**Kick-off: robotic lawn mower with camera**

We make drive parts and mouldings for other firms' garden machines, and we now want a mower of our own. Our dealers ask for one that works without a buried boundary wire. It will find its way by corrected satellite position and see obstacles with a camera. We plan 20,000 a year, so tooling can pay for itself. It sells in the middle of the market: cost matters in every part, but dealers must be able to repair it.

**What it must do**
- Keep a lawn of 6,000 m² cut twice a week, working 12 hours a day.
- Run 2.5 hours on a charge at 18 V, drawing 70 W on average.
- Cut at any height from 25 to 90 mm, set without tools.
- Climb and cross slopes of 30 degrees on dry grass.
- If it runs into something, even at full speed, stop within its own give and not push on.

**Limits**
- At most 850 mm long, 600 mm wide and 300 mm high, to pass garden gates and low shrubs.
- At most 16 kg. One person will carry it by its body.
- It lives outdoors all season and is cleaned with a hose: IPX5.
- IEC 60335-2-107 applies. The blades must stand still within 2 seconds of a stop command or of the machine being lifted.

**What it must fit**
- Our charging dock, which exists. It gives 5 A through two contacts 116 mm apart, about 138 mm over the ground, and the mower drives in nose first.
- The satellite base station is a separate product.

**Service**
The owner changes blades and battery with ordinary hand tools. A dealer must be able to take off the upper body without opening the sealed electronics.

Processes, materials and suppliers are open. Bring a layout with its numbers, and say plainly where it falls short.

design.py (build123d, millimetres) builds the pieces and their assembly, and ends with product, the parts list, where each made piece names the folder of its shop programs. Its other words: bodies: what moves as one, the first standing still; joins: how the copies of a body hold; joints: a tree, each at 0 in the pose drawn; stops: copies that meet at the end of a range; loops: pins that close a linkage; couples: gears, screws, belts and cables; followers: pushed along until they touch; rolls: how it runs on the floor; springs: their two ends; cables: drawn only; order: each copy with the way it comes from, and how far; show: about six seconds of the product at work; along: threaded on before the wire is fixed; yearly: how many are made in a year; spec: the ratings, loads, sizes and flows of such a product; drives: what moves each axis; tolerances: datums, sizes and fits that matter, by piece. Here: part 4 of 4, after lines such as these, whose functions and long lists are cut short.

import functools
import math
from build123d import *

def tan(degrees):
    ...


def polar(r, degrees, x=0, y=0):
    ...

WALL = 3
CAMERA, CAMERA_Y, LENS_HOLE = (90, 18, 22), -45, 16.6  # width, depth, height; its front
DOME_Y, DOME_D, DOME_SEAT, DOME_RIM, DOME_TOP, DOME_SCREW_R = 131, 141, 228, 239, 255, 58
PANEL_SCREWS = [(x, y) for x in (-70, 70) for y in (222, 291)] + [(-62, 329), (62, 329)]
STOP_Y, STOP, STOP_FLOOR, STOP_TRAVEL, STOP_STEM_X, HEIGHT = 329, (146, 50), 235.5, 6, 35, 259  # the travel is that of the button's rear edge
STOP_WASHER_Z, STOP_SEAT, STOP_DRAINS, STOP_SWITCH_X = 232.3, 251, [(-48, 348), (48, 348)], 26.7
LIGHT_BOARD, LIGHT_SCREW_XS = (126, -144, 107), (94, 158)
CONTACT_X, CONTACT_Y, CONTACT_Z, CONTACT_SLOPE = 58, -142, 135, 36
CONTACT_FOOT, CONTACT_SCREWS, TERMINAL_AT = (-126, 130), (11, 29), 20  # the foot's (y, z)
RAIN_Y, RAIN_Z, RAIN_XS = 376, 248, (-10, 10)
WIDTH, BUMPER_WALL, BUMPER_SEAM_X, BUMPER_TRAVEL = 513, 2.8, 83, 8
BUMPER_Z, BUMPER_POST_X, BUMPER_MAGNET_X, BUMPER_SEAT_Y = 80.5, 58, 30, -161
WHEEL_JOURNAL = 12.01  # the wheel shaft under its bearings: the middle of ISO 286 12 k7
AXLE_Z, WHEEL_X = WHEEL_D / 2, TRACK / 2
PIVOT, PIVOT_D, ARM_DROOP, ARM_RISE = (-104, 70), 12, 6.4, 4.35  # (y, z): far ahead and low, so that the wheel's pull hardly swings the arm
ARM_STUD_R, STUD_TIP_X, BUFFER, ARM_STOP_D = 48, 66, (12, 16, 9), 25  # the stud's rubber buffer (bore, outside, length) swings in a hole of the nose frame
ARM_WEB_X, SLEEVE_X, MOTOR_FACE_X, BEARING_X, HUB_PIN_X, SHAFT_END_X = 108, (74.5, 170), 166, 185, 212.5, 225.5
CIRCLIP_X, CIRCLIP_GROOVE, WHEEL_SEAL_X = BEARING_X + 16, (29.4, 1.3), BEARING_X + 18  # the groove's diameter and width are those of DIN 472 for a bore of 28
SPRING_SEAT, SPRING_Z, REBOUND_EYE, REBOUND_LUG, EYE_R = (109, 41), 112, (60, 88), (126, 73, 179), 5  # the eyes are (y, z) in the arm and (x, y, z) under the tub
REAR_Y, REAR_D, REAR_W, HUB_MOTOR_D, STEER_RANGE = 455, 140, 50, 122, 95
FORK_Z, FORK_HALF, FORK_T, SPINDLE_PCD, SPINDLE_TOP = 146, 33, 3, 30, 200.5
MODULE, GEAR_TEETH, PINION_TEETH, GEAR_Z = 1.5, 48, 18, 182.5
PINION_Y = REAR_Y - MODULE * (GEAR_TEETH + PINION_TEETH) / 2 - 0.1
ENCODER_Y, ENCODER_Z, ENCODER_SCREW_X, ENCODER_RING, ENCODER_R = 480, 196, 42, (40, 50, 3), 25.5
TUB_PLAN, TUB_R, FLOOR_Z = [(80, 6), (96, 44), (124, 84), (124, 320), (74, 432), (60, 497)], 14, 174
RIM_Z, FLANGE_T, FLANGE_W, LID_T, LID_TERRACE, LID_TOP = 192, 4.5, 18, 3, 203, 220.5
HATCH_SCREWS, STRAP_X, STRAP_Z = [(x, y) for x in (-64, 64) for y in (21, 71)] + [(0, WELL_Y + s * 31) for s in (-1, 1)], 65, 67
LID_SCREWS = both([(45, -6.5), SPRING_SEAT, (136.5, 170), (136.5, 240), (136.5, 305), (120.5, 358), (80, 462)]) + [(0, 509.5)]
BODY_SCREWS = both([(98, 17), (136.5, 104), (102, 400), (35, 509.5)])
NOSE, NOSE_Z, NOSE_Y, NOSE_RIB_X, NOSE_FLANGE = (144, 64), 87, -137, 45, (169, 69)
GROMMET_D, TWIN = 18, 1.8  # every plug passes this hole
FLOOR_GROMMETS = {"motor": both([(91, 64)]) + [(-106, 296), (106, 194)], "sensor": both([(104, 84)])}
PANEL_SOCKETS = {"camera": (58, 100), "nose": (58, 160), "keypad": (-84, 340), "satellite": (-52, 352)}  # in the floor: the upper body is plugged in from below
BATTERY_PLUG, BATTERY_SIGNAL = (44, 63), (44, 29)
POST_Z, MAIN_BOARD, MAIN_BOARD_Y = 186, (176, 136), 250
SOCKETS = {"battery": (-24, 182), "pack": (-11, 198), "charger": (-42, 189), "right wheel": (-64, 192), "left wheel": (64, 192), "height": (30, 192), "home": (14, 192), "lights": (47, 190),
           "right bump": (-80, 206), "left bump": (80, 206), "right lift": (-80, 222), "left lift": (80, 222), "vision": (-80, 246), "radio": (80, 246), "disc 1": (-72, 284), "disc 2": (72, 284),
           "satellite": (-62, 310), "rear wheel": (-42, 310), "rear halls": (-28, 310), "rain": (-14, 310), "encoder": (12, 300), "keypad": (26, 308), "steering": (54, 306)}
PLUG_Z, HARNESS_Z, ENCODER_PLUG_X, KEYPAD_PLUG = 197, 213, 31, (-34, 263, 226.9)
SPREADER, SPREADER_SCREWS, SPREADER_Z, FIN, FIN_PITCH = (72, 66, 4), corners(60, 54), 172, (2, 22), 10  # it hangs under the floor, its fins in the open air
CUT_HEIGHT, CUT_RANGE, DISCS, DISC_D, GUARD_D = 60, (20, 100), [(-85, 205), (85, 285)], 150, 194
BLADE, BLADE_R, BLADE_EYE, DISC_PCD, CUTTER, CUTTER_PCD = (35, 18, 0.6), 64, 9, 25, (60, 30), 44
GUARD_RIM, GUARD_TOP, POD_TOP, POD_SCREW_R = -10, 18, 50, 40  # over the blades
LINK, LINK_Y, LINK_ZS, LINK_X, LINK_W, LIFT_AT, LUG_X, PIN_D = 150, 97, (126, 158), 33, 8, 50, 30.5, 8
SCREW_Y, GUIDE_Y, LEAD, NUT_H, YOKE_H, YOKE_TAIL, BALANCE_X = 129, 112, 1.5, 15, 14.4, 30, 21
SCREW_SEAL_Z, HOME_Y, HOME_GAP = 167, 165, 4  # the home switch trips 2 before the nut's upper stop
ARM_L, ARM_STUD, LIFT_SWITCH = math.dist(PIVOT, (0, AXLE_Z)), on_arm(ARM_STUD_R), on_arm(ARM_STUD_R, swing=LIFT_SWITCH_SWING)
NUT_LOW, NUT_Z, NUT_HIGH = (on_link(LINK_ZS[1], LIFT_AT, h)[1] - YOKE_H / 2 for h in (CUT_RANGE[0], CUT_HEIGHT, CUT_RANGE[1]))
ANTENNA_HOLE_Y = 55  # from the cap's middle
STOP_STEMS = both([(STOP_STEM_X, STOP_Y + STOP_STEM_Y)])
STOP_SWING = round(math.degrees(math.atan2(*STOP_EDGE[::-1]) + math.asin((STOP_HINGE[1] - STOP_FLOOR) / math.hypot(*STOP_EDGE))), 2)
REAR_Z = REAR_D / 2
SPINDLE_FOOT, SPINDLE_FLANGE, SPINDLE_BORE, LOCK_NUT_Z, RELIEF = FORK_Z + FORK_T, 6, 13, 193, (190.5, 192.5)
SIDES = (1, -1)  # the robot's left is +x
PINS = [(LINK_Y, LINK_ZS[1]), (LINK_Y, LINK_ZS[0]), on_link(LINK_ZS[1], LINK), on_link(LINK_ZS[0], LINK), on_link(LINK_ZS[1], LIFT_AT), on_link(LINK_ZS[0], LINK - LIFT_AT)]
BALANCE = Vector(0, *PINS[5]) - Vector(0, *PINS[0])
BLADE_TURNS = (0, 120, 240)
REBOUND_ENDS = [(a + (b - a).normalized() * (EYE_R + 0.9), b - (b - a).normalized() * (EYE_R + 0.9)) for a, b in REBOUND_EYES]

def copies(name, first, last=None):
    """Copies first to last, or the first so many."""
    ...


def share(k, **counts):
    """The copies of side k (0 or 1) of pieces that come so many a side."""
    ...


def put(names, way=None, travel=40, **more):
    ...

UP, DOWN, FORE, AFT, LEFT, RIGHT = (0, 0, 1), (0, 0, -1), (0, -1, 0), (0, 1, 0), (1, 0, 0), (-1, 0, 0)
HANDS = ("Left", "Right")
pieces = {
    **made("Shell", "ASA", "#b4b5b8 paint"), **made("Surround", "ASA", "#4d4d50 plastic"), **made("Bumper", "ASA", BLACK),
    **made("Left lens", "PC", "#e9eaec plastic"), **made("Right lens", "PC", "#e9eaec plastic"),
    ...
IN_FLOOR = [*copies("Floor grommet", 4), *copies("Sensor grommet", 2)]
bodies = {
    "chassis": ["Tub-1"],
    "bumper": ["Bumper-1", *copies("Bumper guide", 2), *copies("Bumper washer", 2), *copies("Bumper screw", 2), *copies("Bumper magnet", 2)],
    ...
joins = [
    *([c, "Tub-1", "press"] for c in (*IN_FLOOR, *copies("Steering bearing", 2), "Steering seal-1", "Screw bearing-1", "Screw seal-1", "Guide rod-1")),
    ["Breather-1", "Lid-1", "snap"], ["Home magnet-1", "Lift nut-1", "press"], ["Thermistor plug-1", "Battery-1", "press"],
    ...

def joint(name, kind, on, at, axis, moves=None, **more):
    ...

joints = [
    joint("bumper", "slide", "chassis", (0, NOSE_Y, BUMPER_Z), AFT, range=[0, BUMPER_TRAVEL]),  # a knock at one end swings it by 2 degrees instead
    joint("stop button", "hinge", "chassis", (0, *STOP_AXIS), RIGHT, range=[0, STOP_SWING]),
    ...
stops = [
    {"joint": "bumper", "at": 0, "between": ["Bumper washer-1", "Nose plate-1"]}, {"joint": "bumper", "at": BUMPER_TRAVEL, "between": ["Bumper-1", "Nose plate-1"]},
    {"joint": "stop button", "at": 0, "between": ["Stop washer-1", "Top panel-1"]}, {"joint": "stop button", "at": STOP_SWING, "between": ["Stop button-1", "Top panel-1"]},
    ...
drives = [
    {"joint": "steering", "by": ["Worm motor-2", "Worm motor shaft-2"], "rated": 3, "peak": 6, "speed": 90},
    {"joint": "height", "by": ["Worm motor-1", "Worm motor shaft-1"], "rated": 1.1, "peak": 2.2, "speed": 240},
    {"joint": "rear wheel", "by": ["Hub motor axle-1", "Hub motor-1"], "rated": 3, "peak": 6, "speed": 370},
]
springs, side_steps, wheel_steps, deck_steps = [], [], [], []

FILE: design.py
for k, (s, hand) in enumerate(zip(SIDES, HANDS)):
    n, arm, wheel, disc, out, inward = k + 1, f"{hand.lower()} arm", f"{hand.lower()} wheel", f"disc {k + 1}", (s, 0, 0), (-s, 0, 0)
    casting, bearings, races, bushes = f"{hand} arm-1", share(k, Wheel_bearing=2), share(k, Wheel_bearing_race=2), share(k, Pivot_bush=2)
    bodies[arm] = [casting, *bearings, *bushes, *share(k, Arm_magnet=1, Arm_buffer=1, Wheel_motor=1, Wheel_motor_screw=4, Motor_sealing_washer=4, Arm_cap=1, Arm_cap_ring=1, Arm_grommet=1, Arm_cap_screw=3, Comb=1, Comb_screw=2, Bearing_circlip=1, Wheel_seal=1)]
    bodies[wheel] = [*races, *share(k, Wheel=1, Tyre=1, Wheel_cover=1, Wheel_shaft=1, Wheel_motor_shaft=1, Motor_pin=1, Drive_pin=1, Wheel_washer=1, Wheel_screw=1)]
    bodies[disc] = share(k, Disc=1, Disc_hub=1, Cutting_motor_shaft=1, Hub_set_screw=1, Hub_screw=1, Disc_screw=3, Disc_washer=4, Blade_insert=3, Blade_screw=3)
    joins += [[c, casting, "press"] for c in (*bearings, *bushes, f"Wheel seal-{n}")] + [[c, f"Wheel shaft-{n}", "press"] for c in (*races, f"Drive pin-{n}")]
    joins += [[c, f"Disc-{n}", "press"] for c in share(k, Blade_insert=3)] + [[f"{hand} lens-1", "Surround-1", "glue"]]  # the knurled inserts are melted in
    joins += [[f"{a}-{n}", b, how] for a, b, how in (
        ("Tyre", f"Wheel-{n}", "overmould"), ("Wheel cover", f"Wheel-{n}", "snap"), ("Arm grommet", f"Arm cap-{n}", "press"), ("Pod grommet", f"Pod cap-{n}", "press"),
        ("Bumper magnet", "Bumper-1", "glue"), ("Arm magnet", casting, "glue"), ("Arm buffer", casting, "press"),
        ("Contact holder", f"Charging contact-{n}", "press"), ("Motor pin", f"Wheel motor shaft-{n}", "press"))]
    joints += [joint(f"{hand.lower()} suspension", "hinge", "chassis", (s * ARM_WEB_X, *PIVOT), LEFT, arm, range=[-ARM_DROOP, ARM_RISE], lifted=True),  # in use the ground dips or rises
               joint(wheel, "hinge", arm, (s * WHEEL_X, 0, AXLE_Z), LEFT), joint(disc, "hinge", "deck", (*DISCS[k], CUT_HEIGHT), UP)]
    for j, turn in enumerate(BLADE_TURNS, 3 * k + 1):
        bodies[f"blade {j}"] = [f"Blade-{j}"]
        joints.append(joint(f"blade {j}", "hinge", disc, (*polar(BLADE_R, turn, *DISCS[k]), CUT_HEIGHT), UP))
    stops += [{"joint": f"{hand.lower()} suspension", "at": at, "between": [f"Arm buffer-{n}", "Nose frame-1"]} for at in (-ARM_DROOP, ARM_RISE)]
    drives += [{"joint": wheel, "by": [f"Wheel motor-{n}", f"Wheel motor shaft-{n}"], "rated": 4.5, "peak": 9, "speed": 245},
               {"joint": disc, "by": [f"Cutting motor-{n}", f"Cutting motor shaft-{n}"], "rated": 0.18, "peak": 0.28, "speed": 16800}]
    springs += [{"copy": f"{name}-{n}", "from": [a, list(p)], "to": [b, list(q)]} for name, a, p, b, q in (
        ("Wheel spring", arm, (s * SPRING_SEAT[0], SPRING_SEAT[1], SPRING_Z), "chassis", (s * SPRING_SEAT[0], SPRING_SEAT[1], RIM_Z - FLANGE_T)),
        ("Rebound spring", arm, REBOUND_ENDS[k][0], "chassis", REBOUND_ENDS[k][1]),
        ("Bumper spring", "bumper", (s * BUMPER_POST_X, BUMPER_SEAT_Y, BUMPER_Z), "chassis", (s * BUMPER_POST_X, NOSE_Y - WALL, BUMPER_Z)),
        ("Stop spring", "chassis", (*STOP_STEMS[k], STOP_FLOOR), "stop button", (*STOP_STEMS[k], STOP_SEAT)),
        ("Balance spring", "chassis", Vector(s * BALANCE_X, *PINS[0]) + BALANCE.normalized() * PIN_D / 2, "lower links", Vector(s * BALANCE_X, *PINS[5]) - BALANCE.normalized() * PIN_D / 2))]
    side_steps += [
        {"group": f"drive {n}", "steps": [put([f"Wheel motor-{n}", f"Wheel motor shaft-{n}"]), put(f"Motor pin-{n}", UP)]},
        {"group": f"axle {n}", "steps": [put(f"Wheel shaft-{n}"), *(put([a, b], out, 50) for a, b in zip(bearings, races))]},  # pressed by their inner rings, the shaft's collar on the anvil
        {"group": arm, "steps": [
            put(casting), put(bushes[0], inward), put(bushes[1], out), put(f"Arm magnet-{n}", inward), put(f"Arm buffer-{n}", inward), put(f"@axle {n}", out, 50), put(f"Bearing circlip-{n}", out), put(f"Wheel seal-{n}", out),
            put(f"@drive {n}", inward, 170), put(share(k, Motor_sealing_washer=4), out, 70), put(share(k, Wheel_motor_screw=4), out, 70), put(f"Drive pin-{n}", UP), put(f"Arm cap ring-{n}", inward, 60), put(f"Arm cap-{n}", inward, 60),
            put(f"Arm grommet-{n}", inward), put(share(k, Arm_cap_screw=3), inward, 50), put(f"Comb-{n}", DOWN), put(share(k, Comb_screw=2), out, 120)]},
        put(f"@{arm}", out, 130), put(f"Pivot clip-{n}", (0, -s, 0), 25), put(f"Wheel spring-{n}", AFT), put(f"Rebound spring-{n}", AFT)]  # one spring is squeezed to pass its pegs, the other stretched to its eyes
    wheel_steps += [{"group": wheel, "steps": [put(f"Wheel-{n}"), put(f"Tyre-{n}", in_place="poured")]}, put(f"@{wheel}", out, 60),  # the tyre is injected over the wheel
                    put(f"Wheel washer-{n}", out), put(f"Wheel screw-{n}", out), put(f"Wheel cover-{n}", out, 60)]
    deck_steps += [
        put(f"Cutting motor ring-{n}", UP, 60), put([f"Cutting motor-{n}", f"Cutting motor shaft-{n}"], UP, 70), put(share(k, Cutting_motor_screw=4), DOWN), put(f"Pod cap ring-{n}", UP),
        put(f"Pod cap-{n}", UP), put(f"Pod grommet-{n}", UP), put(share(k, Pod_cap_screw=3), UP), put(f"Disc hub-{n}", DOWN), put(f"Hub set screw-{n}", path=[[30, 0, 0], [0, 0, -30]]),
        {"group": disc, "steps": [put(f"Disc-{n}"), put(share(k, Blade_insert=3), UP)]}, put(f"@{disc}", DOWN), put(share(k, Disc_washer=4), DOWN),
        put(share(k, Hub_screw=1, Disc_screw=3), DOWN), put(share(k, Blade=3), DOWN), put(share(k, Blade_screw=3), DOWN)]


def pin_steps(*numbers):
    return [step for n in numbers for step in (put(f"Link pin-{n}", LEFT, 200), put(f"Link clip-{n}", AFT, 14))]


def worm_steps(k):
    return [put([f"Worm motor-{k + 1}", f"Worm motor shaft-{k + 1}"]), put(f"Motor plate-{k + 1}", DOWN), put(share(k, Worm_motor_screw=4), DOWN)]


# Each motor's and sensor's lead is threaded, plug first, through the open holes on its way; the split grommets go round it afterwards.
order = [
    put("Tub-1"), put([*copies("Panel socket", 3), "Charging socket-1"], DOWN), put(copies("Panel socket nut", 4), UP),
    put("Home sensor-1", UP, 60), put("Home sensor nut-2", UP), put("Home sealing washer-1", DOWN), put("Home sensor nut-1", DOWN),
    {"group": "vision", "steps": [put("Heat spreader-1"), put("Vision module-1", UP), put(copies("Vision sealing washer", 2), DOWN), put(copies("Vision screw", 2), DOWN), put("Spreader gasket-1", UP)]},
    put("@vision", DOWN, 140), put(copies("Spreader screw", 4), DOWN, 140),
    put(["Steering bearing-1", "Steering bearing race-1"], DOWN), put("Steering seal-1", DOWN), put("Steering spacer-1", UP), put(["Steering bearing-2", "Steering bearing race-2"], UP),
    put("Screw seal-1", DOWN), put("Guide rod-1", DOWN, 90),
    put("Nose frame-1", FORE), put(copies("Nose bolt", 4), FORE, 170), put(copies("Sealing washer", 4), path=[[0, 14, 0], [0, 0, 130]]), put(copies("Nose nut", 4), path=[[0, 14, 0], [0, 0, 130]]),
    put("Lift sensor-1", LEFT, 60), put("Lift sensor-2", RIGHT, 60),
    *(put(f"Lift sensor nut-{k + 1}", path=[[run, 0, 0], [0, -90, 0]]) for k, run in enumerate((17.5, -12, -17.5, 12))), put("Pivot shaft-1", LEFT, 270), *side_steps,
    {"group": "bumper", "steps": [put("Bumper-1"), put(copies("Bumper magnet", 2), AFT, 60), put(copies("Bumper spring", 2), AFT, 70), put("Nose plate-1", AFT, 60),
                                  put(copies("Bumper guide", 2), AFT, 60), put(copies("Bump sensor", 2), AFT), put(copies("Bump sensor nut", 2), AFT),
                                  put(copies("Bumper washer", 2), AFT), put(copies("Bumper screw", 2), AFT, 70)]},
    put("@bumper", FORE, 60), put(copies("Nose screw", 4), FORE, 70),
    put("Lift yoke-1", DOWN, 100), {"group": "lift nut", "steps": [put("Lift nut-1"), put("Home magnet-1", UP)]}, put("@lift nut", DOWN, 100),
    {"group": "lead screw", "steps": [put("Lead screw-1"), put(["Screw bearing-1", "Screw bearing race-1"], DOWN, 90)]},  # pressed by its inner ring, the screw's head on the anvil
    {"group": "height drive", "steps": [*worm_steps(0), put("@lead screw", DOWN), put("Lead set screw-1", LEFT, 80)]},  # a forked ram presses the bearing into the tub by its outer ring
    put("@height drive", UP, 100), put(share(0, Plate_screw=4), UP), put("Stop nut-1", DOWN, 80),
    *({"group": name, "steps": [put(f"Link-{2 * k + 1}"), put(f"Link pin-{5 + k}", LEFT, 100), put(f"Link-{2 * k + 2}", RIGHT), put(f"Link clip-{5 + k}", UP, 20),
                               *[put(copies("Balance spring", 2), UP, 60)][:k]]} for k, name in enumerate(("upper links", "lower links"))),
    put("@upper links", path=[[0, 60, 0], [0, 0, -130]]), put("@lower links", DOWN, 100), *pin_steps(1, 2),
    {"group": "deck", "steps": [put("Deck-1"), *deck_steps]}, put("@deck", DOWN, 100), *pin_steps(3, 4),
    {"group": "fork", "steps": [put("Fork-1"), put("Spindle-1", UP), put(copies("Fork washer", 4), DOWN, 100), put(copies("Fork screw", 4), DOWN, 100),
                                {"group": "rear wheel", "steps": [put(["Hub motor axle-1", "Hub motor-1"]), put("Rear tyre-1", LEFT, 80)]}, put("@rear wheel", DOWN, 100),
                                put("Axle nut-1", LEFT), put("Axle nut-2", RIGHT), put("Cable tie-1", in_place="tied")]},
    put("@fork", DOWN, 60), put("Steering gear-1", UP), put("Encoder ring-1", UP), put("Spindle nut-1", UP), put("Spindle grommet-1", UP), put("Encoder board-1", UP), put(copies("Encoder screw", 2), UP),
    {"group": "steering drive", "steps": [*worm_steps(1), put("Pinion-1", DOWN)]}, put("@steering drive", UP), put(share(1, Plate_screw=4), UP),
    {"group": "strap", "steps": [put("Battery strap-1"), put("Battery pad-1", DOWN, 90)]}, put("@strap", UP, 140), put(copies("Strap screw", 2), UP, 150),
    put(IN_FLOOR, UP), put("Main board-1", UP), put(copies("Main board screw", 6), UP), put("Radio module-1", UP), put(copies("Module screw", 2), UP),
    put("Lid seal-1", UP), put("Lid-1", UP), put(copies("Lid screw", len(LID_SCREWS)), UP), put("Breather-1", UP),  # all inside is plugged in before, and no lead passes the lid
    {"group": "camera", "steps": [put("Stereo camera-1"), put("Camera bracket-1", AFT), put(copies("Camera screw", 2), AFT), put("Camera face-1", FORE), put("Face screw-1", FORE), put("Camera window-1", FORE),
                                  put("Camera hood-1", UP, 60), put(copies("Bracket screw", 2), DOWN)]},
    {"group": "panel", "steps": [put("Top panel-1"), put("Key strip-1", DOWN), put("Keypad film-1", UP), put("Display window-1", UP), put("Keypad board-1", DOWN), put(copies("Keypad screw", 4), DOWN), put(copies("Stop spring", 2), UP),
                                 put("Stop button-1", UP), put("Stop pin-1", LEFT), put("Stop pin-2", RIGHT), *(put(copies(f"Stop {name}", 2), DOWN) for name in ("washer", "magnet", "screw"))]},
    *({"group": f"contact {n}", "steps": [put(f"Charging contact-{n}"), put(f"Terminal screw-{n}", UP), *(put(f"{name}-{n}", DOWN) for name in ("Ring terminal", "Terminal washer", "Terminal nut"))]} for n in (1, 2)),
    {"group": "surround", "steps": [put("Surround-1"), put(["Left lens-1", "Right lens-1"], AFT, 25), put(copies("Light board", 2), AFT, 25), put(copies("Light screw", 4), AFT, 25)]},
    {"group": "upper body", "steps": [
        put("Shell-1"), put("@surround", DOWN, 160), put(copies("Surround screw", 8), DOWN, 180), put(["Left vent-1", "Right vent-1"], UP, 90), put(copies("Vent screw", 4), DOWN, 150),
        put("@contact 1", DOWN, 100), put("@contact 2", DOWN, 100), put(copies("Contact screw", 4), DOWN, 100), put(copies("Contact holder", 2), UP, 130), put(copies("Rain electrode", 2), UP),
        put("@camera", UP, 80), put(copies("Hood screw", 2), DOWN, 180), put("Antenna base-1", UP), put("Satellite receiver-1", UP), put("Antenna cap-1", UP), put(copies("Antenna screw", 4), DOWN, 200),
        put("@panel", UP), put(copies("Panel screw", len(PANEL_SCREWS)), DOWN, 200)]},
    put("@upper body", UP, 190), put(copies("Body screw", len(BODY_SCREWS)), DOWN, 210), put([*copies("Harness plug", 3), "Charging plug-1"], DOWN, 150), *wheel_steps,
    {"group": "battery", "steps": [put("Battery-1"), put(["Battery plug-1", "Thermistor plug-1"], UP)]}, put("@battery", DOWN, 150),
    put("Hatch gasket-1", DOWN, 60), put("Hatch-1", DOWN, 60), put(copies("Hatch screw", len(HATCH_SCREWS)), DOWN, 60),
]


def cable(d, *path, moving=("chassis", 0), finish="black rubber"):
    """A cable along these corners, each rounded to its bending radius; so many of the first lie on the moving body."""
    points, through = [Vector(p) for p in path], []
    for k, here in enumerate(points):
        come, go = (here - points[k - 1] if k else points[1] - here).normalized(), (points[k + 1] - here if k + 1 < len(points) else here - points[k - 1]).normalized()
        run = 3.15 * d * tan(come.get_angle(go) / 2)
        for at, way in [(here - come * run, come), (here + go * run, go)][:1 + (run > 0.01)]:
            if not through or (at - Vector(through[-1][1])).dot(way) > 1:
                through.append([moving[0] if k < moving[1] else "chassis", [round(v, 2) for v in at], [round(v, 3) for v in way]])
    return {"d": d, "finish": finish, "through": through}


def plug(name, beside=0, over=HARNESS_Z):
    """The last two corners of a cable that comes down into a socket of the main board."""
    x, y = SOCKETS[name]
    return (x + beside, y, over), (x + beside, y, PLUG_Z)


def inside(name, over=HARNESS_Z, beside=0):
    """The first two corners of a lead that rises from a socket in the floor."""
    x, y = PANEL_SOCKETS[name]
    return (x + beside, y, FLOOR_Z + 14), (x + beside, y, over)


def outside(name, under=119):
    """The last two corners of a lead that comes up into its plug under the floor."""
    return (*PANEL_SOCKETS[name], under), (*PANEL_SOCKETS[name], FLOOR_Z - 41)


def shifted(path, *by):
    return [Vector(p) + Vector(*by) for p in path]


# Rails, all from the main board:
#   PACK    18 V (15 to 21), 20 A fuse: the battery's lead; the charging contacts feed it at 5 A through a 7 A fuse, a shunt, a transistor that the controller opens when the pack is full or hot, and a diode
#   DRIVES  18 V, 14 A: PACK through a transistor that conducts only while both Hall switches under the stop button and the controller allow it;
#           after a stop 110 ohms still feed the bridges' logic, so that they keep the windings shorted: too little to turn a motor
#   +5V     3 A, step-down converter: vision computer with camera, radio, satellite receiver, lights, keypad, Hall sensors. It is off until the power key or the dock wakes it, and the controller holds it on
#   +3V3    0.3 A, regulator: controller, inertial unit, steering encoder
# Loads and inputs, each with its own lead and keyed plug:
#   2 wheel motors, 1.7 A (3.4 peak), the hub motor, 1.4 A (2.8 peak), 2 cutting motors, 3 A (4.7 peak): one three-phase bridge of 8 A each; Hall sensors to the controller; braked by their bridges
#     the hub motor's lead leaves by its hollow axle, and ends in two narrow plugs that pass the spindle's bore one after the other
#   steering and height motor, 0.7 A (1.5 peak): one H-bridge of 3.6 A each; pulse encoders to the controller; held by their worms. The height motor is limited to 0.3 A, about 230 N on the nut
#   pack and dock voltage, charging current, the pack's thermistor, 2 bump switches, the height's home switch, rain electrodes: inputs of the controller
#   2 lift switches, closed while their wheels carry load: inputs of the controller, which brakes the discs; 2 s later they also shut the discs' bridges by themselves
#   steering encoder: two linear Hall sensors give the angle; their field falls to under half when the fork drops, which tells that the tail is lifted
#   2 stop switches, each with its own magnet, south face up: 40 mT means run, so a pressed button, a lost or turned magnet or a broken lead stops; the controller keeps the stop until the PIN is keyed
#   keypad with display, vision computer, radio, satellite receiver: serial lines; lights, 0.2 A: one transistor
# The upper body's leads end in four plugs under the floor: camera; charging contacts with lights; keypad with rain electrodes; satellite receiver.
# The cables' ways
LID_RUN, CROWN_RUN, LEG_RUN = LID_TOP + 1.8, SPINDLE_FOOT + 2.25, FORK_HALF + FORK_T + 2.2
NOSE_RUN = [(84, -60, 128), (84, -20, 131), (84, 95, 131), (80, 140, 119), *outside("nose")]
KEYPAD_RUN = [(-96, 334, LID_RUN), (-108, 341, LID_RUN), (-124, 344, 203), (-143, 344, 196), (-143, 344, 119), *outside("keypad")]
cables = [
    *(cable(3, (BATTERY_PLUG[0], BATTERY_PLUG[1] + beside, 148), (BATTERY_PLUG[0], BATTERY_PLUG[1] + beside, 158), (-60, BATTERY_PLUG[1] + beside, 158), (-60, BATTERY_PLUG[1] + beside, 182),
            (-24 - beside, 98 + beside, 190.5), (-24 - beside, SOCKETS["battery"][1], 190.5), finish=f"{colour} rubber") for beside, colour in ((-2.5, "red"), (2.5, "black"))),  # long enough to draw the pack out and unplug it
    cable(2.4, (*BATTERY_SIGNAL, 143), (*BATTERY_SIGNAL, 158), (-44, BATTERY_SIGNAL[1], 158), (-44, 44, 190), (-34, 100, 197), (-30, 160, 208), *plug("pack", 0, 208)),
    cable(4, *((x, REAR_Y, z) for x, z in ((43, REAR_Z), (56, REAR_Z), (56, 92), (LEG_RUN, 110), (LEG_RUN, 124), (44.6, CROWN_RUN), (-4.4, CROWN_RUN), (-4.4, 170), (0, 186), (0, 214.8))),
          (-34, 425, 214.8), (-42, 350, 211), *plug("rear wheel", 0, 211), moving=("fork", 9)),  # outside the fork, clear of the tyre
    cable(2, (-42, 340, 211), (-36, 328, 208), *plug("rear halls", 0, 208)),  # the Hall wires leave that lead's jacket for their own plug
    *(cable(5, (x, y, CUT_HEIGHT + GUARD_TOP + CUTTER[1]), (x, y, 135), (s * 150, y - s * 20, 135), (s * 150, y - s * 80, 135), (*hole_at, 140), (*hole_at, HARNESS_Z), *plug(f"disc {n}"), moving=("deck", 2))
      for n, s, (x, y), hole_at in zip((1, 2), (-1, 1), DISCS, FLOOR_GROMMETS["motor"][2:])),  # a loop of 200 for the 150 that the lowest cut takes
    cable(3.5, (69, SCREW_Y, 205.5), (80.5, SCREW_Y, 205.5), (80.5, 156, 205.5), (56, 176, 208.2), *plug("height", 0, 208.2)),
    cable(3.5, (0, PINION_Y - 69, 205.5), (0, 323, 205.5), (30, 323, 209), *plug("steering", 0, 209)),
    cable(2.4, (0, HOME_Y, NUT_HIGH + HOME_GAP + 30), (0, HOME_Y, 208), *plug("home", 0, 208)),
    cable(3, (ENCODER_PLUG_X, ENCODER_Y, 203), (ENCODER_PLUG_X, ENCODER_Y, HARNESS_Z), (36, 420, 213), *plug("encoder")),
    cable(4, (-94, 142, SPREADER_Z + 12), (-94, 142, 210), (-94, 215, 210), *plug("vision", 0, 210)),
    cable(3, (104, 152, POST_Z + 9), (104, 152, 209), (90, 205, 209), *plug("radio", 0, 209)),
    # From the sockets in the floor:
    cable(4, *inside("camera", 205), (-70, 112, 205), (-70, 112, SPREADER_Z + 12)),
    *(cable(2.4, *shifted([*inside("nose", 201), (36, 176, 202), (-24, 176, 202), (*SOCKETS["charger"], 212)], s * 1.4, s * 1.4), (SOCKETS["charger"][0] + s * 2, SOCKETS["charger"][1] + 4, PLUG_Z), finish=f"{colour} rubber")
      for s, colour in ((1, "red"), (-1, "black"))),
    cable(2, *inside("nose", 203.5, 4), *plug("lights", 0, 203.5)),
    cable(3, *inside("keypad", 215), (-50, 319, 215), (4, 315, 215), *plug("keypad", 0, 215)),
    cable(2, *inside("keypad", 204, 3), (-40, 326, 204), *plug("rain", 0, 204)),
    cable(3, *inside("satellite", 208), *plug("satellite", 0, 208)),
    # On the upper body:
    cable(4, (0, CAMERA_Y + CAMERA[1], 201), (0, -12, 201), (52, -12, 201), (62, -19, 196), (84, -22, 172), (84, -22, 141), (84, 60, 141), (78, 112, 141), (78, 122, 118), *outside("camera", 118)),
    cable(3, (0, DOME_Y + 38, 241), (0, DOME_Y + 51, 241), (0, DOME_Y + ANTENNA_HOLE_Y, LID_RUN), (-103, 205, LID_RUN), (-103, 296, LID_RUN), (-114, 312, LID_RUN), (-130, 322, 203), (-151, 322, 195), (-151, 324, 112), *outside("satellite", 112)),
    cable(3, KEYPAD_PLUG, (-44, *KEYPAD_PLUG[1:]), (-54, KEYPAD_PLUG[1], LID_RUN), (-96, 272, LID_RUN), *KEYPAD_RUN),
]
for s, hand in zip(SIDES, ("left", "right")):
    nose = lambda gap, name: ((s * 30, gap - 15, 135), (s * 86, gap - 10, 150 + gap), (s * (93 + gap), 46, 152 + gap), (s * (104 + gap), 84, 152), (s * (104 + gap), 84, 192), (s * (114 + gap), 112, 192), (s * (114 + gap), SOCKETS[name][1], 192),
                              (s * 98, SOCKETS[name][1], 204.6), *plug(name, 0, 204.6))
    light = [(s * LIGHT_BOARD[0], LIGHT_BOARD[1] + 1.6, LIGHT_BOARD[2]), (s * LIGHT_BOARD[0], -130, LIGHT_BOARD[2]), (s * 100, -108, 122), (s * 84, -84, 127)]
    terminal = s * CONTACT_X + TERMINAL_AT
    cables += [
        cable(5, (s * 110, 0, AXLE_Z), (s * 82, 0, AXLE_Z), (s * 91, 64, 118), (s * 91, 64, 187), (s * 91, 112, HARNESS_Z), *plug(f"{hand} wheel"), moving=(f"{hand} arm", 2)),
        cable(2.4, (s * BUMPER_MAGNET_X, NOSE_Y + 29.5, BUMPER_Z), (s * 30, -92, BUMPER_Z), (s * 30, -76, 100), (s * 30, -15 - TWIN, 100), *nose(-TWIN, f"{hand} bump")),
        cable(2.4, (s * (STUD_TIP_X - 33), *LIFT_SWITCH), (s * 22, *LIFT_SWITCH), (s * 22, -40, 86), (s * 30, TWIN - 15, 86), *nose(TWIN, f"{hand} lift")),
        cable(2.4, (terminal, CONTACT_FOOT[0] + 14, 126.6), (terminal, -90, 126.6), *shifted(NOSE_RUN, s * 1.3, s * 1.3, 0), finish="red rubber" if s > 0 else "black rubber"),
        *(cable(1.4, *shifted(light, t, 0, 0), *shifted(NOSE_RUN[:-1], t * 0.7 - s * 1.6, t * 0.7 + s * 1.6, s * 2.2), *shifted(NOSE_RUN[-1:], t * 0.7 - s * 1.6, t * 0.7 + s * 1.6, 0), finish=f"{colour} rubber") for t, colour in ((-1, "red"), (1, "black"))),
        cable(1.6, (s * RAIN_XS[1], RAIN_Y, RAIN_Z - 12), (s * RAIN_XS[1], RAIN_Y, LID_RUN), (-40, 352 + s, LID_RUN), *shifted(KEYPAD_RUN, s * 0.9, 2.4, 0)),
    ]

product = {
    "name": "Robotic lawn mower with stereo camera", "yearly": 20000,
    "pieces": pieces, "bodies": bodies, "joins": joins, "joints": joints, "stops": stops, "drives": drives, "springs": springs, "cables": cables, "order": order,
    "loops": [{"between": ["lower links", "deck"], "at": [0, *PINS[3]], "axis": LEFT},
              {"type": "slot", "between": ["yoke", "upper links"], "at": [0, *PINS[4]], "axis": LEFT, "along": AFT}],
    "couples": [{"follows": "pinion", "drive": "steering", "ratio": -GEAR_TEETH / PINION_TEETH, "between": ["Pinion-1", "Steering gear-1"]},
                {"follows": "lift nut", "drive": "height", "ratio": LEAD / 360, "between": ["Lift nut-1", "Lead screw-1"]}],
    "followers": [{"joint": "deck float", "between": ["Lift yoke-1", "Lift nut-1"], "toward": -1}],
    "rolls": {"along": FORE, "wheels": [["left wheel", "Tyre-1"], ["right wheel", "Tyre-2"], ["rear wheel", "Rear tyre-1"]]},
    "show": [{"move": {"height": -2400, "disc 1": 720, "disc 2": -720}, "seconds": 1.5},
             {"move": {"roll": 700, "disc 1": 3600, "disc 2": -3600}, "seconds": 2, "steady": True},
             {"move": {"steering": 80, "disc 1": 4680, "disc 2": -4680}, "seconds": 1},
             {"move": {"steering": 0, "height": 2800}, "seconds": 1.5}, {"move": {"stop button": STOP_SWING, "bumper": BUMPER_TRAVEL}, "seconds": 0.5}],
    "tolerances": {"Wheel shaft": {"features": [{"at": [WHEEL_JOURNAL / 2, 0, (BEARING_X + CIRCLIP_X) / 2], "size": "js7", "ra": 0.8}]}},
    "spec": {"size": [WIDTH, 741, HEIGHT], "grams": 14000, "volts": 18, "watts": 70, "run_hours": 2.5, "ip": 5},
}
